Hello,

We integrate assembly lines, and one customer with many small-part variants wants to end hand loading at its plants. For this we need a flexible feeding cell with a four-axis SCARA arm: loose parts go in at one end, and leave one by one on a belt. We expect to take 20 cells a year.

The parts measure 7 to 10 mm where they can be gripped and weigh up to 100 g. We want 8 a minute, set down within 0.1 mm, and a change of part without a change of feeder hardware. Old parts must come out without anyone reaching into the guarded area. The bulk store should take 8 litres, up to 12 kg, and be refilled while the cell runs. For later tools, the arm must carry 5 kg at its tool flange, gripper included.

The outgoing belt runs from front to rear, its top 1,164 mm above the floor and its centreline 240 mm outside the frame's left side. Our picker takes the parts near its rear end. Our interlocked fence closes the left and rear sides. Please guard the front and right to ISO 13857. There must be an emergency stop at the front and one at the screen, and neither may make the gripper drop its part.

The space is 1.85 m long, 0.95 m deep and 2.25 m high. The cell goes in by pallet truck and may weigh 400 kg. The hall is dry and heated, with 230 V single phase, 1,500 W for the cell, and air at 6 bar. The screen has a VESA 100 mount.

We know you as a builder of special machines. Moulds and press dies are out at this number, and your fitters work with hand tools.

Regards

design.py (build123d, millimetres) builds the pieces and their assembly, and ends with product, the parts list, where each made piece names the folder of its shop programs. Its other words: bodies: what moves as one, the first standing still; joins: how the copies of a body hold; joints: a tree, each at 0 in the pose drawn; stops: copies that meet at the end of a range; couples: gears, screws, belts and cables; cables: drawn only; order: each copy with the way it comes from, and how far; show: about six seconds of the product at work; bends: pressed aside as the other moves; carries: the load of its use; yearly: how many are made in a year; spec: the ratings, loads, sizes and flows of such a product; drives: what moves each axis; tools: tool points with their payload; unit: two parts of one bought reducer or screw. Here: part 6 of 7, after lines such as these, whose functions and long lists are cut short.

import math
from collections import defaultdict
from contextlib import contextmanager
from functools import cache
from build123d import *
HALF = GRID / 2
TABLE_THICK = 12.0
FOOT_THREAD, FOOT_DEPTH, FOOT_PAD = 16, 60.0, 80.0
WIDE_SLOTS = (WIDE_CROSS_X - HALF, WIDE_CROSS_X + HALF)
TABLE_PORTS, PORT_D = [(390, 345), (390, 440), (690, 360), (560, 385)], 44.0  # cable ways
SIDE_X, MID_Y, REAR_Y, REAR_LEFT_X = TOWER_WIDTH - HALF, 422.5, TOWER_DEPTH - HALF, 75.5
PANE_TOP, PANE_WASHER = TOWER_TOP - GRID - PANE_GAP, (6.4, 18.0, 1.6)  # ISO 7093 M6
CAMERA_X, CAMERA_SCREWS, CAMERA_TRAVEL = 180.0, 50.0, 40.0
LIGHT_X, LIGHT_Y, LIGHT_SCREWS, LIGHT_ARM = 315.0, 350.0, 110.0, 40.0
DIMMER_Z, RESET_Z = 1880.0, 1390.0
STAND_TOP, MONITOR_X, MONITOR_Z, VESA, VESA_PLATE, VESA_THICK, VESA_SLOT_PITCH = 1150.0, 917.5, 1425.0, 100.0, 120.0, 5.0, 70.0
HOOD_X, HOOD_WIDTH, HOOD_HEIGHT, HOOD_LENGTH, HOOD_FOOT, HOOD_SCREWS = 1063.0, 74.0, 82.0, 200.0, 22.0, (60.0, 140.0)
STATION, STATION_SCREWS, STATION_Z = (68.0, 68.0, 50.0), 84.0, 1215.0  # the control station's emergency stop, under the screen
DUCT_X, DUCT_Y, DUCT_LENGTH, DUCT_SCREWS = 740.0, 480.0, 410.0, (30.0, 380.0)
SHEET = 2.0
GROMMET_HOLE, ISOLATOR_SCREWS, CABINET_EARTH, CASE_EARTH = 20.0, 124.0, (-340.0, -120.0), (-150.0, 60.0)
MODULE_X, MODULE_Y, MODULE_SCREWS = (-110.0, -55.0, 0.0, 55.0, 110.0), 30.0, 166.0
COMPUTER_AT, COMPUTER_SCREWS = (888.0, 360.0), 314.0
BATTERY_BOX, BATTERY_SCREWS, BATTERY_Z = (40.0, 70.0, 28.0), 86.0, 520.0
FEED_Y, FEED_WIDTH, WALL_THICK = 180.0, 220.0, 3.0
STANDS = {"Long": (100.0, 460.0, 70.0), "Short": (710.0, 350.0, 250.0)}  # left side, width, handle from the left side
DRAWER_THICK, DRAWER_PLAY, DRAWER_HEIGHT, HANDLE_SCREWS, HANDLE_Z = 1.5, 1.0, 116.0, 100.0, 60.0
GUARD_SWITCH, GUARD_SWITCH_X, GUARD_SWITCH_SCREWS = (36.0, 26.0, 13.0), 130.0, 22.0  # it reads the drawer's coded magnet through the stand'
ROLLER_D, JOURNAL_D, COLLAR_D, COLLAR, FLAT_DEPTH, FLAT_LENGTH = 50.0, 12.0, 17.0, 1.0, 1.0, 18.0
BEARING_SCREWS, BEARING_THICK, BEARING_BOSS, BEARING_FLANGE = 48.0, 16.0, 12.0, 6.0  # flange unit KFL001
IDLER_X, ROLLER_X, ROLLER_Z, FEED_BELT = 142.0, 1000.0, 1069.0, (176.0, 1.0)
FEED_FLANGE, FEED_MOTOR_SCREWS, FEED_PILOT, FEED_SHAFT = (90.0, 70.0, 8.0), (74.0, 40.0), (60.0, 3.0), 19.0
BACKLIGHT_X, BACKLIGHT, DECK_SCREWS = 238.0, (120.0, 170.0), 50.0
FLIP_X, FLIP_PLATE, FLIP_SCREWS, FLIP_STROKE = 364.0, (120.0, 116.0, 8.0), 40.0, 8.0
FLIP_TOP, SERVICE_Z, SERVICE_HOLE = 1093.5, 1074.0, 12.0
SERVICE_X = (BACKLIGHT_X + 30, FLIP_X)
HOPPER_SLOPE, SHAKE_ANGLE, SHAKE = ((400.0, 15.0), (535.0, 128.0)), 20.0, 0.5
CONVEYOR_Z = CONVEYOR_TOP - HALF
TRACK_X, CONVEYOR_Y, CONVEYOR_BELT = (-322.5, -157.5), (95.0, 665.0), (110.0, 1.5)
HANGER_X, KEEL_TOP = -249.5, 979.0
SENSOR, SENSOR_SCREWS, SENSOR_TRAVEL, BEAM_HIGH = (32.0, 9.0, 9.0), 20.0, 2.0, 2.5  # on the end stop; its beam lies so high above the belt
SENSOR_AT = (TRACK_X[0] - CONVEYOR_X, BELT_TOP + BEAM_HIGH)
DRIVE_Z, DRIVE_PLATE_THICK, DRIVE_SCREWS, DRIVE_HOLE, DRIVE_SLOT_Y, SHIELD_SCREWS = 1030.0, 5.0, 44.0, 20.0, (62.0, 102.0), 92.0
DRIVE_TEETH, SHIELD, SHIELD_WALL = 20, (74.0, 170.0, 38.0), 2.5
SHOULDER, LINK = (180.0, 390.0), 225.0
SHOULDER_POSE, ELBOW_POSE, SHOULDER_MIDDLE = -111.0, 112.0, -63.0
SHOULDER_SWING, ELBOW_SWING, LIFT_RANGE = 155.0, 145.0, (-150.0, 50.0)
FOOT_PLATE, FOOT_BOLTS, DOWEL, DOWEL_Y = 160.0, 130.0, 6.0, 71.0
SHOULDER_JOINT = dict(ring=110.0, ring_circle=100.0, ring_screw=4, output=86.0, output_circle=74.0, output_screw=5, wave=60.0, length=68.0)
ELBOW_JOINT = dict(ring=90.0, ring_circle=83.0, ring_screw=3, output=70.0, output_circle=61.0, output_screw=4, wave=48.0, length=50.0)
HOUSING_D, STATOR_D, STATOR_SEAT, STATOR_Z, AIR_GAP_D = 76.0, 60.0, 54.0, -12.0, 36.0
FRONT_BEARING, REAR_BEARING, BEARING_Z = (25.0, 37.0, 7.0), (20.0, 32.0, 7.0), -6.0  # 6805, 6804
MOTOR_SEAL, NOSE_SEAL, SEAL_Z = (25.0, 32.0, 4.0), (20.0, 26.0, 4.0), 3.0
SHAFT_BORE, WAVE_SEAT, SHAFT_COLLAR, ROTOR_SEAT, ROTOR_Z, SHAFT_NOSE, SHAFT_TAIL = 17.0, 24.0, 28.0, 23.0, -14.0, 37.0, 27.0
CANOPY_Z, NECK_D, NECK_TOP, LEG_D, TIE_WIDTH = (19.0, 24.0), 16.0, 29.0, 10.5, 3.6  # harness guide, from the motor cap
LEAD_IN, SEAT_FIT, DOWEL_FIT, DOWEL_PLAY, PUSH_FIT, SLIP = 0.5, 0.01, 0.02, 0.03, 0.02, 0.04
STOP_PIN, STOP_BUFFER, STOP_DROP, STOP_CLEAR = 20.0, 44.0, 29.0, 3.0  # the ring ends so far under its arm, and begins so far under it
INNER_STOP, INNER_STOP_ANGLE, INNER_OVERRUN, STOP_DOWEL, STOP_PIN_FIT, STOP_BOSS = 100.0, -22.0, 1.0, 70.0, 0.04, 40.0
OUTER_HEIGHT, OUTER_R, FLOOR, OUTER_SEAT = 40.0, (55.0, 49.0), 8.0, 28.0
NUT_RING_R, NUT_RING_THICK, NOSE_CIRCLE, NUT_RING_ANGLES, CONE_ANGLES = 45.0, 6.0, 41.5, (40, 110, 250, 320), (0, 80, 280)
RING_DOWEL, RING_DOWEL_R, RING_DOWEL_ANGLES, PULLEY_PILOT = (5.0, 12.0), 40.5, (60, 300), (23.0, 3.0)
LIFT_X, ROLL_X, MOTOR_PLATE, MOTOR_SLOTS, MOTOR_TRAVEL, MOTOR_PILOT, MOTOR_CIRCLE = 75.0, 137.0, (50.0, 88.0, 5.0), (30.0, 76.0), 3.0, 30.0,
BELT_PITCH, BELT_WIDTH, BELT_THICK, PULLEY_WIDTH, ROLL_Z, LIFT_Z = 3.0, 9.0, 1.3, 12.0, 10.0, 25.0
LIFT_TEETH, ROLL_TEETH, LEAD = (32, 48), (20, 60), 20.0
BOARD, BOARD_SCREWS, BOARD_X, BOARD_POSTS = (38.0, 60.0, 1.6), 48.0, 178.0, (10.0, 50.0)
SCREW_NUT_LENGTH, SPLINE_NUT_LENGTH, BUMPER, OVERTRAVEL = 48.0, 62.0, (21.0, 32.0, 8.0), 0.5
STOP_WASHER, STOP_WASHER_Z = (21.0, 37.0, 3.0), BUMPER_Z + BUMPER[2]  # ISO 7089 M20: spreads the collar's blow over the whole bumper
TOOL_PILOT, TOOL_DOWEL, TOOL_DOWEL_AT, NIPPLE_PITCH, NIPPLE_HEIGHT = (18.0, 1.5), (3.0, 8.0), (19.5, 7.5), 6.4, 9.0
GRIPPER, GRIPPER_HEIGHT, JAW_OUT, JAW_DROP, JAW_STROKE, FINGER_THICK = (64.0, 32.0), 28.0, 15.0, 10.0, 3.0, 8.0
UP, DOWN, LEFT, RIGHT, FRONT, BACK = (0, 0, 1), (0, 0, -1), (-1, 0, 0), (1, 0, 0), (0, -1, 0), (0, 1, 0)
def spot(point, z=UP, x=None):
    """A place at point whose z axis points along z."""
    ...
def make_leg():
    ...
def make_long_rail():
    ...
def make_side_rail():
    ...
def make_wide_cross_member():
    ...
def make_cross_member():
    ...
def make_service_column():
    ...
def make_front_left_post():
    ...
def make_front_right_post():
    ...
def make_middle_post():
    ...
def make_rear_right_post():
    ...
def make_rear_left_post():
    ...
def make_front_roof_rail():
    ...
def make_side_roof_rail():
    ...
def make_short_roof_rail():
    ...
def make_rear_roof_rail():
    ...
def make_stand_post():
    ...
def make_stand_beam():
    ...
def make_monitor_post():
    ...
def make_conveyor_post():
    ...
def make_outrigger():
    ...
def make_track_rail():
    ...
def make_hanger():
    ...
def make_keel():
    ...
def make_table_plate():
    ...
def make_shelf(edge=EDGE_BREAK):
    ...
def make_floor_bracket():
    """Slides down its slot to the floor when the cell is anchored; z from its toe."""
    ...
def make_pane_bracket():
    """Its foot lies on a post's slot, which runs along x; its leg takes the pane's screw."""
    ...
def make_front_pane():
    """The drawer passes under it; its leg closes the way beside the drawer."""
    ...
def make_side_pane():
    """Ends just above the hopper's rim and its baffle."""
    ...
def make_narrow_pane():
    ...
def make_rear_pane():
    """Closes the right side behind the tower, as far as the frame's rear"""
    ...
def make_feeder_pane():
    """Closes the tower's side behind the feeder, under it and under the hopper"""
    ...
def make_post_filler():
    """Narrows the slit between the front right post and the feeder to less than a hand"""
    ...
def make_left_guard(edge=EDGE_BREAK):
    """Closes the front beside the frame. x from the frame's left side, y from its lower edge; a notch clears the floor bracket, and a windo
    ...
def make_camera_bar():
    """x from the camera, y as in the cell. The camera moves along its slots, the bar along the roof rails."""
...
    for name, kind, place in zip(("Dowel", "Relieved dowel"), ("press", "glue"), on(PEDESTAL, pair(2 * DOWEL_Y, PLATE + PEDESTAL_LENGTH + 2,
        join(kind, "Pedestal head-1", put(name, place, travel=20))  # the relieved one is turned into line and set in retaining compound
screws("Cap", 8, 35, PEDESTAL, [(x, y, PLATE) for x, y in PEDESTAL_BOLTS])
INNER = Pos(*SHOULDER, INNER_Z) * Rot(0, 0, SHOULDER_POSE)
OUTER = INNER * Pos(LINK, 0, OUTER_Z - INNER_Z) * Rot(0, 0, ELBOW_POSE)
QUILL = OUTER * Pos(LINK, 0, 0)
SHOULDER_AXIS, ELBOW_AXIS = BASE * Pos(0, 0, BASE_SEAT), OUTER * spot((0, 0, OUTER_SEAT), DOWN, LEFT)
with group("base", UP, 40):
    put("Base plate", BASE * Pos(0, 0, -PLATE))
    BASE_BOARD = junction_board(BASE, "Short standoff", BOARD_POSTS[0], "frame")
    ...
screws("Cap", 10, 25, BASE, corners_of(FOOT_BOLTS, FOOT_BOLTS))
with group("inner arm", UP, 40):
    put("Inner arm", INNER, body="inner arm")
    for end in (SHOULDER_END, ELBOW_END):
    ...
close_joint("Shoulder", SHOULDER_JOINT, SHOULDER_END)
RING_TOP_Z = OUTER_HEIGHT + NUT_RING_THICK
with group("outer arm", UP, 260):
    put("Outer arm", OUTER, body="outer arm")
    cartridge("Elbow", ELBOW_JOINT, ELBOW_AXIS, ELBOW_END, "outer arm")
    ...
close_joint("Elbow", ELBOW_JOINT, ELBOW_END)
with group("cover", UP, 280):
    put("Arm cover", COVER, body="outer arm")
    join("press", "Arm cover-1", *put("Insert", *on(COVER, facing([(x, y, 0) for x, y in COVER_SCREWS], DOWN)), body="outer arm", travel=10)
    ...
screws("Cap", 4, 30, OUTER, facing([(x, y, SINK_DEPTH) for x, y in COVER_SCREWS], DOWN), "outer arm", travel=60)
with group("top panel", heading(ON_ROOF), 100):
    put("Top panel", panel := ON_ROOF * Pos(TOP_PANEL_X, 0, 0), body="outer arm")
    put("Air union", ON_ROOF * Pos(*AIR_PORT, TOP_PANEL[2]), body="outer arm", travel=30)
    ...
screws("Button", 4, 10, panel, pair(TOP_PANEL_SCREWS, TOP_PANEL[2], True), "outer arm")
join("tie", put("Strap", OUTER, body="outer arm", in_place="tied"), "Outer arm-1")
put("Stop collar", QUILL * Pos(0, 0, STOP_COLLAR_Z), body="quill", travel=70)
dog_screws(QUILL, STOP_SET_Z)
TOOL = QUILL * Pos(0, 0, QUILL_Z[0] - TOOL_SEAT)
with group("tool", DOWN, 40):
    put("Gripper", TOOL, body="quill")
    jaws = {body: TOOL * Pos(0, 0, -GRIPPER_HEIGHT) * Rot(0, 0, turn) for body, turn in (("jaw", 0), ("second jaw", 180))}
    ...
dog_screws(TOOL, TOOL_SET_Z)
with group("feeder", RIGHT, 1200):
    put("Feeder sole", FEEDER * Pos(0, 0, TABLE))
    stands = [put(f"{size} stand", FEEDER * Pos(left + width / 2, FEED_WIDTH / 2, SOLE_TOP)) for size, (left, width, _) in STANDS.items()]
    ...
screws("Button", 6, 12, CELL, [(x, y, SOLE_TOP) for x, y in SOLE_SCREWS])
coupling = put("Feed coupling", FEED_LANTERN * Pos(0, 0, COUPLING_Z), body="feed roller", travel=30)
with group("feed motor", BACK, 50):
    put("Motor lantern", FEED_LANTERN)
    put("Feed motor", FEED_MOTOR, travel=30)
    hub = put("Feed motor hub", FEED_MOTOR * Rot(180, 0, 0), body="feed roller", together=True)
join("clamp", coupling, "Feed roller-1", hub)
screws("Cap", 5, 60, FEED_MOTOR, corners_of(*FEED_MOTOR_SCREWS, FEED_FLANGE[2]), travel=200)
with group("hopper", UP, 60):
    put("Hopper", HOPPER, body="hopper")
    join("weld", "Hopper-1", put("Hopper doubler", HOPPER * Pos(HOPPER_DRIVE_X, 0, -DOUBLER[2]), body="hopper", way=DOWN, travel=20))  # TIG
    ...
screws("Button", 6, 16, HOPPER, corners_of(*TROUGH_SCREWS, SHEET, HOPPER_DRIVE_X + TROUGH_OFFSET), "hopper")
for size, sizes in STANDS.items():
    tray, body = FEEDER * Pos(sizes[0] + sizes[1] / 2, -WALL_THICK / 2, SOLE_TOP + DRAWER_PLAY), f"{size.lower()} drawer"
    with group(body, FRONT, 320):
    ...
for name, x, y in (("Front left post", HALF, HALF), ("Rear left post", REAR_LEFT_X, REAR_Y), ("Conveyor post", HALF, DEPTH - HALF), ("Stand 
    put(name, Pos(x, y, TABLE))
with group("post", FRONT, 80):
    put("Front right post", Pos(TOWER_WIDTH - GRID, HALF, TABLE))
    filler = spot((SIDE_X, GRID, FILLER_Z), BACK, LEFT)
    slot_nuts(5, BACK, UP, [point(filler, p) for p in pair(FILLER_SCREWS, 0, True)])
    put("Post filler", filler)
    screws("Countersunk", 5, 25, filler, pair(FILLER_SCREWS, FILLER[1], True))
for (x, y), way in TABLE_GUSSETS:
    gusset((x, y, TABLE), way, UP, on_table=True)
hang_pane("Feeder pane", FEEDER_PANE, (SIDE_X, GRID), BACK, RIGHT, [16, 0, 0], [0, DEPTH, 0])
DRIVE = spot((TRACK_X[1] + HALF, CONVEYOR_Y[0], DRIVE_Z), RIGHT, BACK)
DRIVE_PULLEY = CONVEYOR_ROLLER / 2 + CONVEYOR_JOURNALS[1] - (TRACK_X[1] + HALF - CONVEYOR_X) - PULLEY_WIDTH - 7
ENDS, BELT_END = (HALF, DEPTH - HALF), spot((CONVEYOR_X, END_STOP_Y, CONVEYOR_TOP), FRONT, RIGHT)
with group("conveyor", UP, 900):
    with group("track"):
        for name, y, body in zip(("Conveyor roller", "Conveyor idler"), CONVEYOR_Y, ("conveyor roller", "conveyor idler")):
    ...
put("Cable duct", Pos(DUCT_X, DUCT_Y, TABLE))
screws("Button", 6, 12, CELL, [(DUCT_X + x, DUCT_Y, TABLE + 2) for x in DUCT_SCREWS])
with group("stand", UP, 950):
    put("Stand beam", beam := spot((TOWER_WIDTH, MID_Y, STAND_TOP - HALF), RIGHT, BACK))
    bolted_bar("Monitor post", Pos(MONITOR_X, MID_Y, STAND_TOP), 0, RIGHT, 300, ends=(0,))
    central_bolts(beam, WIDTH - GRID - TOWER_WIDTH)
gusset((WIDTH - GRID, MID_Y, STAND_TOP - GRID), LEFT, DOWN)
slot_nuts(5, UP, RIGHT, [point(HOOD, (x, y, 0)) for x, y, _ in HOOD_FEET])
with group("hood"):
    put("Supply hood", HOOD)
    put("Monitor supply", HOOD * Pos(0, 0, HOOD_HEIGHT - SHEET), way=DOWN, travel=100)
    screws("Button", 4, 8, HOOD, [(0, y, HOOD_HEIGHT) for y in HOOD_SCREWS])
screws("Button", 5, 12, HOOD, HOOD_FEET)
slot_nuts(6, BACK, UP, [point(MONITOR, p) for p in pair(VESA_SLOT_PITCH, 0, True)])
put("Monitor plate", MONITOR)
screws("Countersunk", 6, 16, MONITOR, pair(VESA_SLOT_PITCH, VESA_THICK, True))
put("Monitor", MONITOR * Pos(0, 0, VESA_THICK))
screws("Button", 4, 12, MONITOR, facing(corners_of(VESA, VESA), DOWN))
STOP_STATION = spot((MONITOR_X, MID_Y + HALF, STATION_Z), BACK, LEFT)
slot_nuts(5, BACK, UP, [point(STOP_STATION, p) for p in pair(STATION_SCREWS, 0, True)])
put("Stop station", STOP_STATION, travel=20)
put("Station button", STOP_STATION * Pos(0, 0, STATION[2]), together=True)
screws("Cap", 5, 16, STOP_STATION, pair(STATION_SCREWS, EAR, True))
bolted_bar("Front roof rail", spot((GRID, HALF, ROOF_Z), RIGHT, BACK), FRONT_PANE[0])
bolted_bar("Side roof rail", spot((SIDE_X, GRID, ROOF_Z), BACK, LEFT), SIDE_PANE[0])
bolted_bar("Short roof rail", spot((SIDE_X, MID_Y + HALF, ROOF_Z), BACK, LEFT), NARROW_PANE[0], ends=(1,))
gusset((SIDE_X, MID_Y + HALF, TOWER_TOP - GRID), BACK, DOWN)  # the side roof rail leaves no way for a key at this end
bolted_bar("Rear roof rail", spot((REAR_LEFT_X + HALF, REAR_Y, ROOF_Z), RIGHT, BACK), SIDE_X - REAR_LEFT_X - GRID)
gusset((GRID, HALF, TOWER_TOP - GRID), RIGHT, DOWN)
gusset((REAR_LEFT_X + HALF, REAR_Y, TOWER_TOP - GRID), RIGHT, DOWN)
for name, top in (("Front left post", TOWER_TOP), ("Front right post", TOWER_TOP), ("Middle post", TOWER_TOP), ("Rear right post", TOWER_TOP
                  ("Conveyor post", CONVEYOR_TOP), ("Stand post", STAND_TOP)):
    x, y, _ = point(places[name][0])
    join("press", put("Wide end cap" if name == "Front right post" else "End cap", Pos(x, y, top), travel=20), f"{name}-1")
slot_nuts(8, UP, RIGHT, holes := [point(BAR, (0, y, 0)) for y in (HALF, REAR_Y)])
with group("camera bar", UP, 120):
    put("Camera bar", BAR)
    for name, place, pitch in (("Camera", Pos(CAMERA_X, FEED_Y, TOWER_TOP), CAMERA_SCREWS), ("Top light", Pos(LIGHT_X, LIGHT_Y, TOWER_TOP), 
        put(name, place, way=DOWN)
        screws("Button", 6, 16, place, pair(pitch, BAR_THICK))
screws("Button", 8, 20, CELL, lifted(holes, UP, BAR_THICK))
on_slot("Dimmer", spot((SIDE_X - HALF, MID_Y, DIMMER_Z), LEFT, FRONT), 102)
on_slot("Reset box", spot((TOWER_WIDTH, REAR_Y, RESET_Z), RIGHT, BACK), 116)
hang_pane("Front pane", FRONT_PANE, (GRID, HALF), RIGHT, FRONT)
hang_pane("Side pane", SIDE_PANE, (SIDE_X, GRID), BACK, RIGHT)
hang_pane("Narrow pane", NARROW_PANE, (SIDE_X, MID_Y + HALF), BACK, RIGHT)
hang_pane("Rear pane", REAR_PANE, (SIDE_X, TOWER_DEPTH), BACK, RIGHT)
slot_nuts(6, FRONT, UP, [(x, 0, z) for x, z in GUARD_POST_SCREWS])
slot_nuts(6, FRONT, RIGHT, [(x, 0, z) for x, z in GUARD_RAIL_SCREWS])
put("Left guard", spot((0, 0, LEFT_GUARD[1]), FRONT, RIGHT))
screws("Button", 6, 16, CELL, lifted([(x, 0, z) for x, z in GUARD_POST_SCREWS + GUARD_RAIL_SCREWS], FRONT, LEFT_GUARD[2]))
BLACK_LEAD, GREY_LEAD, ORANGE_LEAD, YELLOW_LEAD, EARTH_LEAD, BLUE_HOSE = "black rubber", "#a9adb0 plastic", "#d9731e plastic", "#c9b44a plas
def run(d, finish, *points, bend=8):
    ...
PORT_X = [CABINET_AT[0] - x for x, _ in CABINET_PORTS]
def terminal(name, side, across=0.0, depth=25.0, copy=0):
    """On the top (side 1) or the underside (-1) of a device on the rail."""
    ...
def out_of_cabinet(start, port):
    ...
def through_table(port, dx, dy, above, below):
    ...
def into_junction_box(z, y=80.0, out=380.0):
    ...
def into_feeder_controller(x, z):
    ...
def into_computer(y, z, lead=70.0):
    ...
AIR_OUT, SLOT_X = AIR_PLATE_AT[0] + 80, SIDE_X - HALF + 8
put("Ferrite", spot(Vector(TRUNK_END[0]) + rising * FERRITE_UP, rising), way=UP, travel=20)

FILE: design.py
run(9, BLACK_LEAD, (ROLLER_X, 420, ROLLER_Z - 29), (ROLLER_X, 420, 950), (800, 372, 950), *through_table(2, 6, 12, 950, 650), (500, 190, 610), (560, 68, 590), (560, 68, 646), bend=6)  # feed motor
run(5, BLACK_LEAD, (SERVICE_X[0], FEED_Y + BACKLIGHT[1] / 2, SERVICE_Z), (SERVICE_X[0], 325, SERVICE_Z), (290, 325, 960), *through_table(0, -8, 8, 950, 760), *into_feeder_controller(540, 720), bend=5)  # backlight
run(6, BLACK_LEAD, (760, FEED_Y + 55, 1180), (760, 335, 1180), *through_table(2, -4, -13, 1080, 760), *into_feeder_controller(640, 740))  # vibrator
run(7, BLACK_LEAD, (-210, 268, 1048), (-210, 485, 1048), (100, 485, 1048), (300, 485, 935), *through_table(1, -3, 14, 935, 600), (PORT_X[2], 340, 420),
    *out_of_cabinet(terminal("Conveyor drive", -1, 0, 45), 2)[::-1])  # conveyor motor
run(5, BLACK_LEAD, (HANGER_X - HALF - 14, HALF + 17, 1042), (HANGER_X - HALF - 14, 495, 1042), (100, 495, 1042), (290, 495, 918), *through_table(1, -14, 5, 918, 640), *into_junction_box(570))  # sensor box
SENSOR_OUT = point(BELT_END, (SENSOR_AT[0] - SENSOR[0] / 2, SENSOR_AT[1], SENSOR[2] / 2))
run(4, BLACK_LEAD, SENSOR_OUT, (-380, *SENSOR_OUT[1:]), (-380, SENSOR_OUT[1], 1058), (HANGER_X - HALF - 14, 540, 1058), (HANGER_X - HALF - 14, HALF + 17, 1058), bend=5)  # part sensor
run(6, BLACK_LEAD, (CAMERA_X, FEED_Y + 30, 1985), (CAMERA_X, 575, 1985), (560, 575, 1985), (570, 575, 1930), (580, REAR_Y, 1900), (SLOT_X, REAR_Y, 1860), (SLOT_X, REAR_Y, 990), (560, REAR_Y, 950),
    *through_table(3, 0, 8, 950, 660), *into_computer(410, 640, 30), bend=4)  # camera
run(5, BLACK_LEAD, (370, LIGHT_Y + 20, 1985), (370, MID_Y, 1985), (580, MID_Y, 1985), (580, MID_Y, DIMMER_Z + 43))  # top light
run(5, BLACK_LEAD, (596, MID_Y + 12, DIMMER_Z - 43), (596, MID_Y + 12, 1100), *through_table(3, 0, -8, 1000, 722), (372, 215, 722), *into_junction_box(545, out=372))  # dimmer
run(5, BLACK_LEAD, (675, REAR_Y, RESET_Z - 50), (675, REAR_Y, 940), *through_table(2, -11, 9, 940, 712), (388, 240, 712), *into_junction_box(520, out=388))  # reset button
STATION_OUT = point(STOP_STATION, (STATION[0] / 2, -15, 15))
run(5, YELLOW_LEAD, STATION_OUT, (762, *STATION_OUT[1:]), (762, DUCT_Y, 1040), (762, DUCT_Y, 922), (664, DUCT_Y, 922), (664, 380, 922), *through_table(2, -13, -3, 922, 736), (412, 280, 736),
    *into_junction_box(557, 68, 404), bend=4)  # the station's stop button
LONG_SWITCH, SHORT_SWITCH = (point(place, (-GUARD_SWITCH[0] / 2, 0, GUARD_SWITCH[2] / 2)) for place in places["Drawer switch"])
run(5, YELLOW_LEAD, LONG_SWITCH, (386, *LONG_SWITCH[1:]), *through_table(0, -4, -11, LONG_SWITCH[2], 800), (362, 260, 700), *into_junction_box(558, 92, 362), bend=4)  # long drawer's switch
run(5, YELLOW_LEAD, SHORT_SWITCH, (940, *SHORT_SWITCH[1:]), (900, 315, 925), (730, 330, 925), *through_table(2, 6, -11, 925, 680), (420, 250, 680), (400, 190, 620), (380, 104, 604), (WIDE_SLOTS[0] + 42, 82, 604), bend=4)  # short drawer's switch
run(6, BLACK_LEAD, (850, 503, MONITOR_Z - 125), (850, 503, 1200), (DUCT_X + DUCT_SCREWS[0], DUCT_Y - 5, 1050), (DUCT_X + DUCT_SCREWS[0], DUCT_Y - 5, 910), (714, DUCT_Y - 5, 910),
    *through_table(2, 14, -2, 910, 690), (COMPUTER_AT[0] - 148, 358, 690), bend=4)  # video and touch
run(5, BLACK_LEAD, (HOOD_X + 10, 580, 1205), (HOOD_X + 10, 640, 1205), (1000, 630, 1160), (800, 490, 1125), (DUCT_X + DUCT_SCREWS[0], DUCT_Y + 5, 1030), (DUCT_X + DUCT_SCREWS[0], DUCT_Y + 5, 900), (692, DUCT_Y + 5, 900),
    *through_table(2, -1, 2, 900, 702), (396, 262, 702), *into_junction_box(495, out=396), bend=4)  # monitor's 24 V
run(4, BLACK_LEAD, (HOOD_X - 10, 580, 1205), (HOOD_X - 10, 615, 1205), (995, 610, 1205), (985, 503, 1240), (985, 503, MONITOR_Z - 125))  # monitor's 12 V

if __name__ == "__main__":
    assembly = Compound(children=[
        *[place * make_leg() for place in places["Leg"]],  # Leg
        *[place * make_foot_stem() for place in places["Foot stem"]],  # Foot stem
        *[place * make_foot_pad() for place in places["Foot pad"]],  # Foot pad
        *[place * make_nut(FOOT_THREAD, 24, 8) for place in places["Lock nut"]],  # Lock nut
        *[place * make_long_rail() for place in places["Long rail"]],  # Long rail
        *[place * make_wide_cross_member() for place in places["Wide cross member"]],  # Wide cross member
        *[place * make_cross_member() for place in places["Cross member"]],  # Cross member
        places["Shelf"][0] * make_shelf(),  # Shelf-1
        *[place * make_side_rail() for place in places["Side rail"]],  # Side rail
        *[place * make_gusset() for place in places["Gusset"]],  # Gusset
        *[place * make_floor_bracket() for place in places["Floor bracket"]],  # Floor bracket
        places["Cable clip"][0] * make_cable_clip(),  # Cable clip-1
        places["Cabinet"][0] * make_cabinet(),  # Cabinet-1
        *[place * make_clinch_nut(4) for place in places["Clinch nut M4"]],  # Clinch nut M4
        places["Cord grip 10"][0] * make_grommet(GROMMET_HOLE, SHEET, 10),  # Cord grip 10-1
        places["Cord grip 8"][0] * make_grommet(GROMMET_HOLE, SHEET, 8),  # Cord grip 8-1
        *[place * make_grommet(GROMMET_HOLE, SHEET, 7) for place in places["Cord grip 7"]],  # Cord grip 7
        *[place * make_grommet(GROMMET_HOLE, SHEET, 6) for place in places["Cord grip 6"]],  # Cord grip 6
        places["Cord grip 3"][0] * make_grommet(GROMMET_HOLE, SHEET, 3),  # Cord grip 3-1
        places["Top hat rail"][0] * make_din_rail(),  # Top hat rail-1
        places["Breaker"][0] * make_rail_device(*RAIL_DEVICES["Breaker"][1]),  # Breaker-1
        *[place * make_rail_device(*RAIL_DEVICES["Contactor"][1]) for place in places["Contactor"]],  # Contactor
        places["Safety relay"][0] * make_rail_device(*RAIL_DEVICES["Safety relay"][1]),  # Safety relay-1
        places["Power supply"][0] * make_rail_device(*RAIL_DEVICES["Power supply"][1]),  # Power supply-1
        places["Conveyor drive"][0] * make_rail_device(*RAIL_DEVICES["Conveyor drive"][1]),  # Conveyor drive-1
        places["Terminal block"][0] * make_rail_device(*RAIL_DEVICES["Terminal block"][1]),  # Terminal block-1
        *[place * make_earth_lug() for place in places["Earth lug"]],  # Earth lug
        places["Isolator"][0] * make_knob_box(80, 108, 66, ISOLATOR_SCREWS, 4, Pos(0, 0, 66)),  # Isolator-1
        *[place * make_filter_grille() for place in places["Filter grille"]],  # Filter grille
        places["Cabinet lid"][0] * make_cabinet_lid(),  # Cabinet lid-1
        places["Controller rack"][0] * make_controller_rack(),  # Controller rack-1
        places["Computer"][0] * make_box(160, 296, 440, COMPUTER_SCREWS, 4),  # Computer-1
        places["Controller case"][0] * make_controller_case(),  # Controller case-1
        places["Fan"][0] * make_fan(),  # Fan-1
        places["Plug panel"][0] * make_plug_panel(),  # Plug panel-1
        *[place * make_box(44, 150, 110, MODULE_SCREWS, 4) for place in places["Servo amplifier"]],  # Servo amplifier
        places["Motion processor"][0] * make_box(40, 150, 120, MODULE_SCREWS, 4),  # Motion processor-1
        places["Controller lid"][0] * make_controller_lid(),  # Controller lid-1
        places["Service column"][0] * make_service_column(),  # Service column-1
        places["Air plate"][0] * make_air_plate(),  # Air plate-1
        places["Air unit"][0] * make_air_unit(),  # Air unit-1
        places["Flip throttle"][0] * make_flip_throttle(),  # Flip throttle-1
        places["Junction box"][0] * make_box(84, 150, 40, 166, 5),  # Junction box-1
        places["Battery box"][0] * make_box(*BATTERY_BOX, BATTERY_SCREWS, 5),  # Battery box-1
        places["Feeder controller"][0] * make_box(76, 170, 135, 186, 5),  # Feeder controller-1
        places["Hand unit holder"][0] * make_hand_unit_holder(),  # Hand unit holder-1
        places["Hand unit"][0] * make_hand_unit(),  # Hand unit-1
        places["Stop housing"][0] * make_stop_housing(),  # Stop housing-1
        places["Stop button"][0] * make_stop_button(),  # Stop button-1
        places["Stop station"][0] * make_stop_station(),  # Stop station-1
        places["Station button"][0] * make_stop_button(),  # Station button-1
        places["Table plate"][0] * make_table_plate(),  # Table plate-1
        *[place * make_grommet(PORT_D, TABLE_THICK, 38) for place in places["Table grommet"]],  # Table grommet
        places["Middle post"][0] * make_middle_post(),  # Middle post-1
        places["Rear right post"][0] * make_rear_right_post(),  # Rear right post-1
        places["Pedestal foot"][0] * make_pedestal_foot(),  # Pedestal foot-1
        places["Pedestal tube"][0] * make_pedestal_tube(),  # Pedestal tube-1
        places["Pedestal head"][0] * make_pedestal_head(),  # Pedestal head-1
        places["Dowel"][0] * make_dowel(DOWEL, 20),  # Dowel-1
        places["Relieved dowel"][0] * make_dowel(DOWEL, 20, True),  # Relieved dowel-1
        places["Base plate"][0] * make_base_plate(),  # Base plate-1
        *[place * make_standoff(BOARD_POSTS[0]) for place in places["Short standoff"]],  # Short standoff
        *[place * make_junction_board() for place in places["Junction board"]],  # Junction board
        places["Base"][0] * make_base(),  # Base-1
        places["Shoulder housing"][0] * make_shoulder_housing(),  # Shoulder housing-1
        *[place * make_ring(SEAL_TRACK, *MOTOR_SEAL[1:]) for place in places["Motor seal"]],  # Motor seal
        *[place * make_ring(FRONT_BEARING[0] + 4.2, *FRONT_BEARING[1:]) for place in places["Front bearing outer"]],  # Front bearing outer
        *[place * make_ring(FRONT_BEARING[0], FRONT_BEARING[0] + 3.8, FRONT_BEARING[2]) for place in places["Front bearing inner"]],  # Front bearing inner
        *[place * make_bearing_retainer() for place in places["Bearing retainer"]],  # Bearing retainer
        places["Shoulder stator"][0] * make_ring(AIR_GAP_D + 1, STATOR_D - SLIP, SHOULDER_JOINT["length"] + STATOR_Z - 6),  # Shoulder stator-1
        places["Shoulder shaft"][0] * make_shoulder_shaft(),  # Shoulder shaft-1

        places["Shoulder rotor"][0] * make_ring(ROTOR_SEAT, AIR_GAP_D, SHOULDER_JOINT["length"] + ROTOR_Z - 8),  # Shoulder rotor-1
        *[place * make_ring(REAR_BEARING[0] + 4.2, *REAR_BEARING[1:]) for place in places["Rear bearing outer"]],  # Rear bearing outer
        *[place * make_ring(REAR_BEARING[0], REAR_BEARING[0] + 3.8, REAR_BEARING[2]) for place in places["Rear bearing inner"]],  # Rear bearing inner
        *[place * make_motor_cap() for place in places["Motor cap"]],  # Motor cap
        *[place * make_wave_washer() for place in places["Wave washer"]],  # Wave washer
        *[place * make_encoder() for place in places["Encoder"]],  # Encoder
        *[place * make_encoder_hub() for place in places["Encoder hub"]],  # Encoder hub
        *[place * make_harness_guide() for place in places["Harness guide"]],  # Harness guide
        *[place * make_stator_plug() for place in places["Stator plug"]],  # Stator plug
        *[place * make_ring(NECK_D, NECK_D + 2, TIE_WIDTH) for place in places["Neck tie"]],  # Neck tie
        *[place * make_key() for place in places["Key"]],  # Key
        *[place * make_o_ring(o_ring_bore(SHOULDER_JOINT), O_RING_CORD) for place in places["Shoulder O ring"]],  # Shoulder O ring
        places["Shoulder flexspline"][0] * make_reducer_ring(SHOULDER_JOINT),  # Shoulder flexspline-1
        places["Shoulder circular spline"][0] * make_reducer_output(SHOULDER_JOINT),  # Shoulder circular spline-1
        places["Shoulder wave generator"][0] * make_wave_generator(SHOULDER_JOINT),  # Shoulder wave generator-1
        places["Connector panel"][0] * make_connector_panel(),  # Connector panel-1
        places["Base socket"][0] * make_base_socket(),  # Base socket-1
        places["Base plug"][0] * make_base_plug(),  # Base plug-1
        places["Inner arm"][0] * make_inner_arm(),  # Inner arm-1
        *[place * make_ring(*NOSE_SEAL) for place in places["Nose seal"]],  # Nose seal
        places["Shoulder tube"][0] * make_shoulder_tube(),  # Shoulder tube-1
        *[place * make_tube_bush() for place in places["Tube bush"]],  # Tube bush
        places["Shoulder stop pin"][0] * make_dowel(STOP_PIN, STOP_DOWEL),  # Shoulder stop pin-1
        places["Shoulder buffer"][0] * make_ring(STOP_PIN + SLIP, STOP_BUFFER, STOP_DROP - STOP_CLEAR),  # Shoulder buffer-1
        places["Elbow stop pin"][0] * make_elbow_stop_pin(),  # Elbow stop pin-1
        places["Elbow buffer"][0] * make_ring(STOP_PIN + SLIP, STOP_BUFFER, STOP_DROP - STOP_CLEAR),  # Elbow buffer-1
        *[place * make_cable_tie() for place in places["Cable tie"]],  # Cable tie
        *[place * make_hatch_lid() for place in places["Hatch lid"]],  # Hatch lid
        places["Outer arm"][0] * make_outer_arm(),  # Outer arm-1
        places["Elbow housing"][0] * make_elbow_housing(),  # Elbow housing-1
        places["Elbow stator"][0] * make_ring(AIR_GAP_D + 1, STATOR_D - SLIP, ELBOW_JOINT["length"] + STATOR_Z - 6),  # Elbow stator-1
        places["Elbow shaft"][0] * make_elbow_shaft(),  # Elbow shaft-1
        places["Elbow rotor"][0] * make_ring(ROTOR_SEAT, AIR_GAP_D, ELBOW_JOINT["length"] + ROTOR_Z - 8),  # Elbow rotor-1
        *[place * make_o_ring(o_ring_bore(ELBOW_JOINT), O_RING_CORD) for place in places["Elbow O ring"]],  # Elbow O ring
        places["Elbow flexspline"][0] * make_reducer_ring(ELBOW_JOINT),  # Elbow flexspline-1
        places["Elbow circular spline"][0] * make_reducer_output(ELBOW_JOINT),  # Elbow circular spline-1
        places["Elbow wave generator"][0] * make_wave_generator(ELBOW_JOINT),  # Elbow wave generator-1
        places["Spline nut housing"][0] * make_nut_housing(-6, 24, 45),  # Spline nut housing-1
        places["Spline nut"][0] * make_rotary_nut(SPLINE_NUT_LENGTH, True),  # Spline nut-1
        places["Nose cone"][0] * make_nose_cone(),  # Nose cone-1
        *[place * make_insert() for place in places["Insert"]],  # Insert
        places["Roll pulley"][0] * make_nut_pulley(ROLL_TEETH[1]),  # Roll pulley-1
        places["Roll belt"][0] * make_belt(LINK - ROLL_X, *map(pulley_radius, ROLL_TEETH), BELT_WIDTH, BELT_THICK),  # Roll belt-1
        places["Quill"][0] * make_quill(),  # Quill-1
        places["Screw nut"][0] * make_rotary_nut(SCREW_NUT_LENGTH, False),  # Screw nut-1
        places["Screw nut housing"][0] * make_nut_housing(-NUT_RING_THICK, 21, 0),  # Screw nut housing-1
        *[place * make_ring(*BUMPER) for place in places["Bumper"]],  # Bumper
        places["Stop washer"][0] * make_ring(*STOP_WASHER),  # Stop washer-1
        places["Nut ring"][0] * make_nut_ring(),  # Nut ring-1
        *[place * make_dowel(*RING_DOWEL) for place in places["Ring dowel"]],  # Ring dowel
        places["Lift pulley"][0] * make_nut_pulley(LIFT_TEETH[1]),  # Lift pulley-1
        places["Lift belt"][0] * make_belt(LINK - LIFT_X, *map(pulley_radius, LIFT_TEETH), BELT_WIDTH, BELT_THICK),  # Lift belt-1
        *[place * make_motor_plate() for place in places["Motor plate"]],  # Motor plate
        places["Roll motor"][0] * make_servo(*ROLL_MOTOR),  # Roll motor-1
        places["Roll motor shaft"][0] * make_flatted_shaft(8, -39.9, ROLL_MOTOR[2]),  # Roll motor shaft-1
        places["Roll pinion"][0] * make_shaft_pulley(ROLL_TEETH[0], BELT_PITCH, 8, 3, False),  # Roll pinion-1
        places["Lift motor"][0] * make_servo(*LIFT_MOTOR),  # Lift motor-1
        places["Lift motor shaft"][0] * make_flatted_shaft(8, -39.9, LIFT_MOTOR[2]),  # Lift motor shaft-1
        places["Lift pinion"][0] * make_shaft_pulley(LIFT_TEETH[0], BELT_PITCH, 8, 3, False),  # Lift pinion-1
        *[place * make_standoff(BOARD_POSTS[1]) for place in places["Long standoff"]],  # Long standoff
        places["Elbow tube"][0] * make_elbow_tube(),  # Elbow tube-1
        places["Arm cover"][0] * make_arm_cover(),  # Arm cover-1
        places["Top panel"][0] * make_top_panel(),  # Top panel-1
        places["Valve block"][0] * make_valve_block(),  # Valve block-1
        places["Air union"][0] * make_air_union(),  # Air union-1
        *[place * make_air_fitting() for place in places["Air fitting"]],  # Air fitting
        places["Silencer"][0] * make_silencer(),  # Silencer-1
        places["Brake button"][0] * make_brake_button(),  # Brake button-1
        places["User plug"][0] * make_round_plug(12, 19, SOCKET_THREAD),  # User plug-1
        places["Inner plug"][0] * make_inner_plug(),  # Inner plug-1
        places["Button plug"][0] * make_button_plug(),  # Button plug-1
        places["Strap"][0] * make_strap(),  # Strap-1
        places["Valve plug"][0] * make_round_plug(8, 10, 5),  # Valve plug-1
        places["Stop collar"][0] * make_stop_collar(),  # Stop collar-1
        *[place * make_dog_screw() for place in places["Dog screw"]],  # Dog screw
        places["Tool flange"][0] * make_tool_flange(),  # Tool flange-1
        places["Gripper"][0] * make_gripper(),  # Gripper-1
        places["Tool dowel"][0] * make_dowel(*TOOL_DOWEL),  # Tool dowel-1
        *[place * make_hose_nipple() for place in places["Hose nipple"]],  # Hose nipple
        *[place * make_gripper_jaw() for place in places["Gripper jaw"]],  # Gripper jaw
        *[place * make_finger() for place in places["Finger"]],  # Finger
        *[place * make_finger_pad() for place in places["Finger pad"]],  # Finger pad
        places["Feeder sole"][0] * make_feeder_sole(),  # Feeder sole-1
        places["Long stand"][0] * make_long_stand(),  # Long stand-1
        places["Short stand"][0] * make_short_stand(),  # Short stand-1
        places["Rear wall"][0] * make_rear_wall(),  # Rear wall-1
        *[place * make_clinch_nut(5) for place in places["Clinch nut M5"]],  # Clinch nut M5
        places["Feeder deck"][0] * make_feeder_deck(),  # Feeder deck-1
        places["Return chute"][0] * make_return_chute(),  # Return chute-1
        places["Pull bar"][0] * make_pull_bar(),  # Pull bar-1
        places["Roller guard"][0] * make_roller_guard(),  # Roller guard-1
        places["Front wall"][0] * make_front_wall(),  # Front wall-1
        places["Guard sill"][0] * make_guard_sill(),  # Guard sill-1
        *[place * make_catch(WALL_THICK) for place in places["Catch magnet"]],  # Catch magnet
        *[place * make_grommet(SERVICE_HOLE, WALL_THICK, 6.5) for place in places["Wall grommet"]],  # Wall grommet
        places["Backlight"][0] * make_backlight(),  # Backlight-1
        places["Flip cylinder"][0] * make_flip_cylinder(),  # Flip cylinder-1
        places["Flip yoke"][0] * make_flip_yoke(),  # Flip yoke-1
        places["Flip plate"][0] * make_flip_plate(),  # Flip plate-1
        places["Feed roller"][0] * make_feed_roller(),  # Feed roller-1
        *[place * make_flange_bearing() for place in places["Flange bearing"]],  # Flange bearing
        *[place * make_ring(JOURNAL_D, 20, BEARING_THICK - 1) for place in places["Flange bearing ring"]],  # Flange bearing ring
        *[place * make_nut_plate() for place in places["Nut plate"]],  # Nut plate
        *[place * make_take_up_plate() for place in places["Take up plate"]],  # Take up plate
        places["Feed idler"][0] * make_feed_idler(),  # Feed idler-1
        places["Feeder bed"][0] * make_feeder_bed(),  # Feeder bed-1
        places["Feeder belt"][0] * make_belt(ROLLER_X - IDLER_X, ROLLER_D / 2, ROLLER_D / 2, *FEED_BELT),  # Feeder belt-1
        *[place * make_belt_guide() for place in places["Belt guide"]],  # Belt guide
        places["Hopper bridge"][0] * make_hopper_bridge(),  # Hopper bridge-1
        places["Vibrator"][0] * make_vibrator(),  # Vibrator-1
        *[place * make_rubber_mount() for place in places["Rubber mount"]],  # Rubber mount
        places["Vibrator table"][0] * make_vibrator_table(),  # Vibrator table-1
        places["Sign"][0] * make_sign(),  # Sign-1
        places["Feed motor"][0] * make_feed_motor(),  # Feed motor-1
        places["Feed motor hub"][0] * make_flatted_shaft(JOURNAL_D, -31.9, FEED_SHAFT),  # Feed motor hub-1
        places["Feed coupling"][0] * make_feed_coupling(),  # Feed coupling-1
        places["Motor lantern"][0] * make_motor_lantern(),  # Motor lantern-1
        places["Hopper"][0] * make_hopper(),  # Hopper-1
        places["Hopper doubler"][0] * make_hopper_doubler(),  # Hopper doubler-1
        places["Hopper baffle"][0] * make_hopper_baffle(),  # Hopper baffle-1
        places["Front cheek"][0] * make_front_cheek(),  # Front cheek-1
        places["Rear cheek"][0] * make_rear_cheek(),  # Rear cheek-1
        places["Hopper end"][0] * make_hopper_end(),  # Hopper end-1
        places["Hopper gate"][0] * make_hopper_gate(),  # Hopper gate-1
        places["Long drawer"][0] * make_long_drawer(),  # Long drawer-1
        *[place * make_catch(DRAWER_THICK) for place in places["Catch striker"]],  # Catch striker
        *[place * make_catch(DRAWER_THICK) for place in places["Drawer magnet"]],  # Drawer magnet
        *[place * make_drawer_switch() for place in places["Drawer switch"]],  # Drawer switch
        *[place * make_handle() for place in places["Handle"]],  # Handle
        *[place * make_slide_track() for place in places["Slide track"]],  # Slide track
        *[place * make_slide_runner() for place in places["Slide runner"]],  # Slide runner
        places["Short drawer"][0] * make_short_drawer(),  # Short drawer-1
        places["Front left post"][0] * make_front_left_post(),  # Front left post-1
        places["Front right post"][0] * make_front_right_post(),  # Front right post-1
        places["Post filler"][0] * make_post_filler(),  # Post filler-1
        places["Rear left post"][0] * make_rear_left_post(),  # Rear left post-1
        places["Conveyor post"][0] * make_conveyor_post(),  # Conveyor post-1
        places["Stand post"][0] * make_stand_post(),  # Stand post-1
        places["Conveyor roller"][0] * make_conveyor_roller(),  # Conveyor roller-1
        places["Conveyor idler"][0] * make_conveyor_idler(),  # Conveyor idler-1
        *[place * make_track_rail() for place in places["Track rail"]],  # Track rail
        places["Slider bed"][0] * make_slider_bed(),  # Slider bed-1
        *[place * make_take_up_link() for place in places["Take up link"]],  # Take up link
        places["End stop"][0] * make_end_stop(),  # End stop-1
        places["Part sensor"][0] * make_part_sensor(),  # Part sensor-1
        places["Conveyor belt"][0] * make_belt(CONVEYOR_Y[1] - CONVEYOR_Y[0], ROLLER_D / 2, ROLLER_D / 2, *CONVEYOR_BELT),  # Conveyor belt-1
        *[place * make_outrigger() for place in places["Outrigger"]],  # Outrigger
        places["Keel"][0] * make_keel(),  # Keel-1
        *[place * make_hanger() for place in places["Hanger"]],  # Hanger
        places["Drive plate"][0] * make_drive_plate(),  # Drive plate-1
        places["Worm box"][0] * make_worm_box(),  # Worm box-1
        places["Conveyor motor"][0] * make_conveyor_motor(),  # Conveyor motor-1
        places["Worm box shaft"][0] * make_flatted_shaft(JOURNAL_D, -44.9, DRIVE_PULLEY + PULLEY_WIDTH + 7),  # Worm box shaft-1
        *[place * make_shaft_pulley(DRIVE_TEETH, 5, JOURNAL_D, 4) for place in places["Drive pulley"]],  # Drive pulley
        places["Drive belt"][0] * make_belt(CONVEYOR_Z - DRIVE_Z, *[pulley_radius(DRIVE_TEETH, 5)] * 2, BELT_WIDTH, BELT_THICK),  # Drive belt-1
        places["Belt shield"][0] * make_belt_shield(),  # Belt shield-1
        places["Sensor box"][0] * make_box(34, 56, 28, 72, 5),  # Sensor box-1
        *[place * make_end_cap() for place in places["Pale end cap"]],  # Pale end cap
        *[place * make_end_cap() for place in places["End cap"]],  # End cap
        places["Cable duct"][0] * make_cable_duct(),  # Cable duct-1
        places["Stand beam"][0] * make_stand_beam(),  # Stand beam-1
        places["Monitor post"][0] * make_monitor_post(),  # Monitor post-1
        places["Supply hood"][0] * make_supply_hood(),  # Supply hood-1
        places["Monitor supply"][0] * make_monitor_supply(),  # Monitor supply-1
        places["Monitor plate"][0] * make_monitor_plate(),  # Monitor plate-1
        places["Monitor"][0] * make_monitor(),  # Monitor-1
        places["Front roof rail"][0] * make_front_roof_rail(),  # Front roof rail-1
        places["Side roof rail"][0] * make_side_roof_rail(),  # Side roof rail-1
        places["Short roof rail"][0] * make_short_roof_rail(),  # Short roof rail-1
        places["Rear roof rail"][0] * make_rear_roof_rail(),  # Rear roof rail-1
        places["Wide end cap"][0] * make_wide_end_cap(),  # Wide end cap-1
        places["Camera bar"][0] * make_camera_bar(),  # Camera bar-1
        places["Camera"][0] * make_camera(),  # Camera-1
        places["Top light"][0] * make_top_light(),  # Top light-1
        places["Dimmer"][0] * make_knob_box(42, 86, 64, 102, 5, spot((21, -12, 42), RIGHT)),  # Dimmer-1
        places["Reset box"][0] * make_knob_box(44, 100, 46, 116, 5, Pos(0, 0, 46)),  # Reset box-1
        *[place * make_pane_bracket() for place in places["Pane bracket"]],  # Pane bracket
        places["Front pane"][0] * make_front_pane(),  # Front pane-1
        *[place * make_ring(*PANE_WASHER) for place in places["Pane washer"]],  # Pane washer
        places["Side pane"][0] * make_side_pane(),  # Side pane-1
        places["Narrow pane"][0] * make_narrow_pane(),  # Narrow pane-1
        places["Feeder pane"][0] * make_feeder_pane(),  # Feeder pane-1
        places["Rear pane"][0] * make_rear_pane(),  # Rear pane-1
        places["Left guard"][0] * make_left_guard(),  # Left guard-1
        places["Ferrite"][0] * make_ferrite(),  # Ferrite-1
        *[place * make_screw("Button", 10, 25) for place in places["Button screw M10x25"]],  # Button screw M10x25
        *[place * make_screw("Button", 3, 6) for place in places["Button screw M3x6"]],  # Button screw M3x6
        *[place * make_screw("Button", 3, 8) for place in places["Button screw M3x8"]],  # Button screw M3x8
        *[place * make_screw("Button", 4, 10) for place in places["Button screw M4x10"]],  # Button screw M4x10
        *[place * make_screw("Button", 4, 12) for place in places["Button screw M4x12"]],  # Button screw M4x12
        *[place * make_screw("Button", 4, 6) for place in places["Button screw M4x6"]],  # Button screw M4x6
        *[place * make_screw("Button", 4, 8) for place in places["Button screw M4x8"]],  # Button screw M4x8
        *[place * make_screw("Button", 5, 12) for place in places["Button screw M5x12"]],  # Button screw M5x12
        *[place * make_screw("Button", 5, 16) for place in places["Button screw M5x16"]],  # Button screw M5x16
        *[place * make_screw("Button", 5, 8) for place in places["Button screw M5x8"]],  # Button screw M5x8
        *[place * make_screw("Button", 6, 12) for place in places["Button screw M6x12"]],  # Button screw M6x12
        *[place * make_screw("Button", 6, 16) for place in places["Button screw M6x16"]],  # Button screw M6x16
        *[place * make_screw("Button", 6, 20) for place in places["Button screw M6x20"]],  # Button screw M6x20
        *[place * make_screw("Button", 6, 8) for place in places["Button screw M6x8"]],  # Button screw M6x8
        *[place * make_screw("Button", 8, 20) for place in places["Button screw M8x20"]],  # Button screw M8x20
        *[place * make_screw("Cap", 10, 25) for place in places["Cap screw M10x25"]],  # Cap screw M10x25
        *[place * make_screw("Cap", 10, 30) for place in places["Cap screw M10x30"]],  # Cap screw M10x30

        *[place * make_screw("Cap", 3, 12) for place in places["Cap screw M3x12"]],  # Cap screw M3x12
        *[place * make_screw("Cap", 3, 16) for place in places["Cap screw M3x16"]],  # Cap screw M3x16
        *[place * make_screw("Cap", 3, 35) for place in places["Cap screw M3x35"]],  # Cap screw M3x35
        *[place * make_screw("Cap", 4, 12) for place in places["Cap screw M4x12"]],  # Cap screw M4x12
        *[place * make_screw("Cap", 4, 16) for place in places["Cap screw M4x16"]],  # Cap screw M4x16
        *[place * make_screw("Cap", 4, 20) for place in places["Cap screw M4x20"]],  # Cap screw M4x20
        *[place * make_screw("Cap", 4, 30) for place in places["Cap screw M4x30"]],  # Cap screw M4x30
        *[place * make_screw("Cap", 4, 35) for place in places["Cap screw M4x35"]],  # Cap screw M4x35
        *[place * make_screw("Cap", 5, 16) for place in places["Cap screw M5x16"]],  # Cap screw M5x16
        *[place * make_screw("Cap", 5, 20) for place in places["Cap screw M5x20"]],  # Cap screw M5x20
        *[place * make_screw("Cap", 5, 45) for place in places["Cap screw M5x45"]],  # Cap screw M5x45
        *[place * make_screw("Cap", 5, 60) for place in places["Cap screw M5x60"]],  # Cap screw M5x60
        *[place * make_screw("Cap", 6, 16) for place in places["Cap screw M6x16"]],  # Cap screw M6x16
        *[place * make_screw("Cap", 6, 25) for place in places["Cap screw M6x25"]],  # Cap screw M6x25
        *[place * make_screw("Cap", 8, 16) for place in places["Cap screw M8x16"]],  # Cap screw M8x16
        *[place * make_screw("Cap", 8, 35) for place in places["Cap screw M8x35"]],  # Cap screw M8x35
        places["Countersunk screw M10x30"][0] * make_screw("Countersunk", 10, 30),  # Countersunk screw M10x30-1
        *[place * make_screw("Countersunk", 3, 10) for place in places["Countersunk screw M3x10"]],  # Countersunk screw M3x10
        *[place * make_screw("Countersunk", 4, 12) for place in places["Countersunk screw M4x12"]],  # Countersunk screw M4x12
        *[place * make_screw("Countersunk", 5, 25) for place in places["Countersunk screw M5x25"]],  # Countersunk screw M5x25
        *[place * make_screw("Countersunk", 6, 16) for place in places["Countersunk screw M6x16"]],  # Countersunk screw M6x16
        *[place * make_screw("Countersunk", 8, 25) for place in places["Countersunk screw M8x25"]],  # Countersunk screw M8x25
        *[place * make_screw("Set", 3, 4) for place in places["Set screw M3x4"]],  # Set screw M3x4
        *[place * make_screw("Set", 4, 6) for place in places["Set screw M4x6"]],  # Set screw M4x6
        *[place * make_slot_nut(5) for place in places["Slot nut M5"]],  # Slot nut M5
        *[place * make_slot_nut(6) for place in places["Slot nut M6"]],  # Slot nut M6
        *[place * make_slot_nut(8) for place in places["Slot nut M8"]],  # Slot nut M8
    ])


def hinge(name, carrier, body, place, **more):
    return {"name": name, "type": "hinge", "on": carrier, "moves": body, "at": point(place), "axis": heading(place), **more}


def slide(name, carrier, body, place, way, travel, **more):
    return {"name": name, "type": "slide", "on": carrier, "moves": body, "at": point(place), "axis": heading(place, way), "range": list(travel), **more}


def drive(joint, fixed, moving, rated, peak, speed, **more):
    return {"joint": joint, "by": [f"{fixed}-1", f"{moving}-1"], "rated": rated, "peak": peak, "speed": speed, **more}


product = {
    "name": "Flexible feeding cell with four-axis SCARA",
    "yearly": 20,
    "pieces": pieces,
    "bodies": dict(bodies),
    "joins": joins,
    "joints": [
        # The arm's own ranges; in this cell the controller's zones keep it off the posts and the panes
        hinge("shoulder", "frame", "inner arm", INNER, range=[SHOULDER_MIDDLE - SHOULDER_POSE + side * SHOULDER_SWING for side in (-1, 1)]),
        hinge("shoulder rotor", "frame", "shoulder rotor", SHOULDER_AXIS),
        hinge("elbow", "inner arm", "outer arm", OUTER, range=[side * ELBOW_SWING - ELBOW_POSE for side in (-1, 1)]),
        hinge("elbow rotor", "outer arm", "elbow rotor", ELBOW_AXIS),
        hinge("roll", "outer arm", "spline nut", QUILL, range=[-360, 360]),
        hinge("roll motor", "outer arm", "roll motor", OUTER * Pos(ROLL_X, 0, OUTER_HEIGHT)),
        slide("lift", "spline nut", "quill", QUILL, UP, LIFT_RANGE),
        hinge("screw nut", "outer arm", "screw nut", QUILL * Pos(0, 0, RING_TOP_Z)),
        hinge("lift motor", "outer arm", "lift motor", OUTER * Pos(LIFT_X, 0, OUTER_HEIGHT)),
        slide("grip", "quill", "jaw", jaws["jaw"], LEFT, (0, JAW_STROKE)),
        slide("second jaw", "quill", "second jaw", jaws["second jaw"], LEFT, (0, JAW_STROKE)),
        hinge("feed", "frame", "feed roller", places["Feed roller"][0]),
        hinge("feed idler", "frame", "feed idler", places["Feed idler"][0]),
        slide("flip", "frame", "flip plate", flip, UP, (0, FLIP_STROKE)),
        slide("shake", "frame", "hopper", vibrator, (-math.cos(math.radians(SHAKE_ANGLE)), 0, math.sin(math.radians(SHAKE_ANGLE))), (-SHAKE, SHAKE)),
        hinge("conveyor", "frame", "conveyor roller", places["Conveyor roller"][0]),
        hinge("conveyor idler", "frame", "conveyor idler", places["Conveyor idler"][0]),
        hinge("conveyor motor", "frame", "conveyor motor", DRIVE),
        *[slide(f"{size.lower()} drawer", "frame", f"{size.lower()} drawer", places[f"{size} drawer"][0], FRONT, (0, DRAWER_DEPTH), comes_out=True) for size in STANDS],
    ],
    "stops": [{"joint": f"{size.lower()} drawer", "at": 0, "between": [f"{size} drawer-1", f"{size} stand-1"]} for size in STANDS],
    "couples": [
        {"follows": "shoulder rotor", "drive": "shoulder", "ratio": 51, "between": ["Shoulder wave generator-1", "Shoulder circular spline-1"], "unit": True},
        {"follows": "elbow rotor", "drive": "elbow", "ratio": 51, "between": ["Elbow wave generator-1", "Elbow circular spline-1"], "unit": True},
        {"follows": "screw nut", "drive": "lift", "ratio": -360 / LEAD, "between": ["Screw nut-1", "Quill-1"], "unit": True},
        {"follows": "lift motor", "drive": "screw nut", "between": ["Lift pinion-1", "Lift pulley-1"], "belt": "Lift belt-1"},
        {"follows": "roll motor", "drive": "roll", "between": ["Roll pinion-1", "Roll pulley-1"], "belt": "Roll belt-1"},
        {"follows": "second jaw", "drive": "grip", "ratio": 1, "between": ["Gripper jaw-2", "Gripper jaw-1"], "unit": True},
        {"follows": "feed idler", "drive": "feed", "between": ["Feed idler-1", "Feed roller-1"], "belt": "Feeder belt-1"},
        {"follows": "conveyor idler", "drive": "conveyor", "between": ["Conveyor idler-1", "Conveyor roller-1"], "belt": "Conveyor belt-1"},
        {"follows": "conveyor motor", "drive": "conveyor", "between": ["Drive pulley-1", "Drive pulley-2"], "belt": "Drive belt-1"},
    ],
    "bends": [["Feeder belt-1", "Flip plate-1"]],
    "drives": [
        drive("shoulder", "Shoulder stator", "Shoulder rotor", 50, 127, 400),  # 1.27 N m x 51 x 0.8
        drive("elbow", "Elbow stator", "Elbow rotor", 25, 73, 580),  # 0.64 N m x 51 x 0.8
        drive("lift", "Lift motor", "Lift motor shaft", 125, 375, 1100, brake=True, **{"with": "roll"}),  # 0.32 N m x 1.5 on a 20 mm lead x 0.85
        drive("roll", "Roll motor", "Roll motor shaft", 2.1, 6, 1800),  # 0.16 N m x 5 x 3 x 0.9
        drive("grip", "Gripper", "Gripper jaw", 120, 120, 60),  # 201 mm2 x 6 bar, shared by the two jaws
        drive("feed", "Feed motor", "Feed motor hub", 2.8, 8, 700),
        drive("flip", "Flip cylinder", "Flip yoke", 170, 170, 700),  # its throttle, locked at about 45 l/min, sets this speed, which throws a part 25 mm high
        drive("shake", "Vibrator", "Vibrator table", 200, 300, 150),
        drive("conveyor", "Worm box", "Worm box shaft", 4.5, 9, 450),
    ],
    "tools": [{"on": "Tool flange-1", "at": point(TOOL), "payload_kg": 5}],
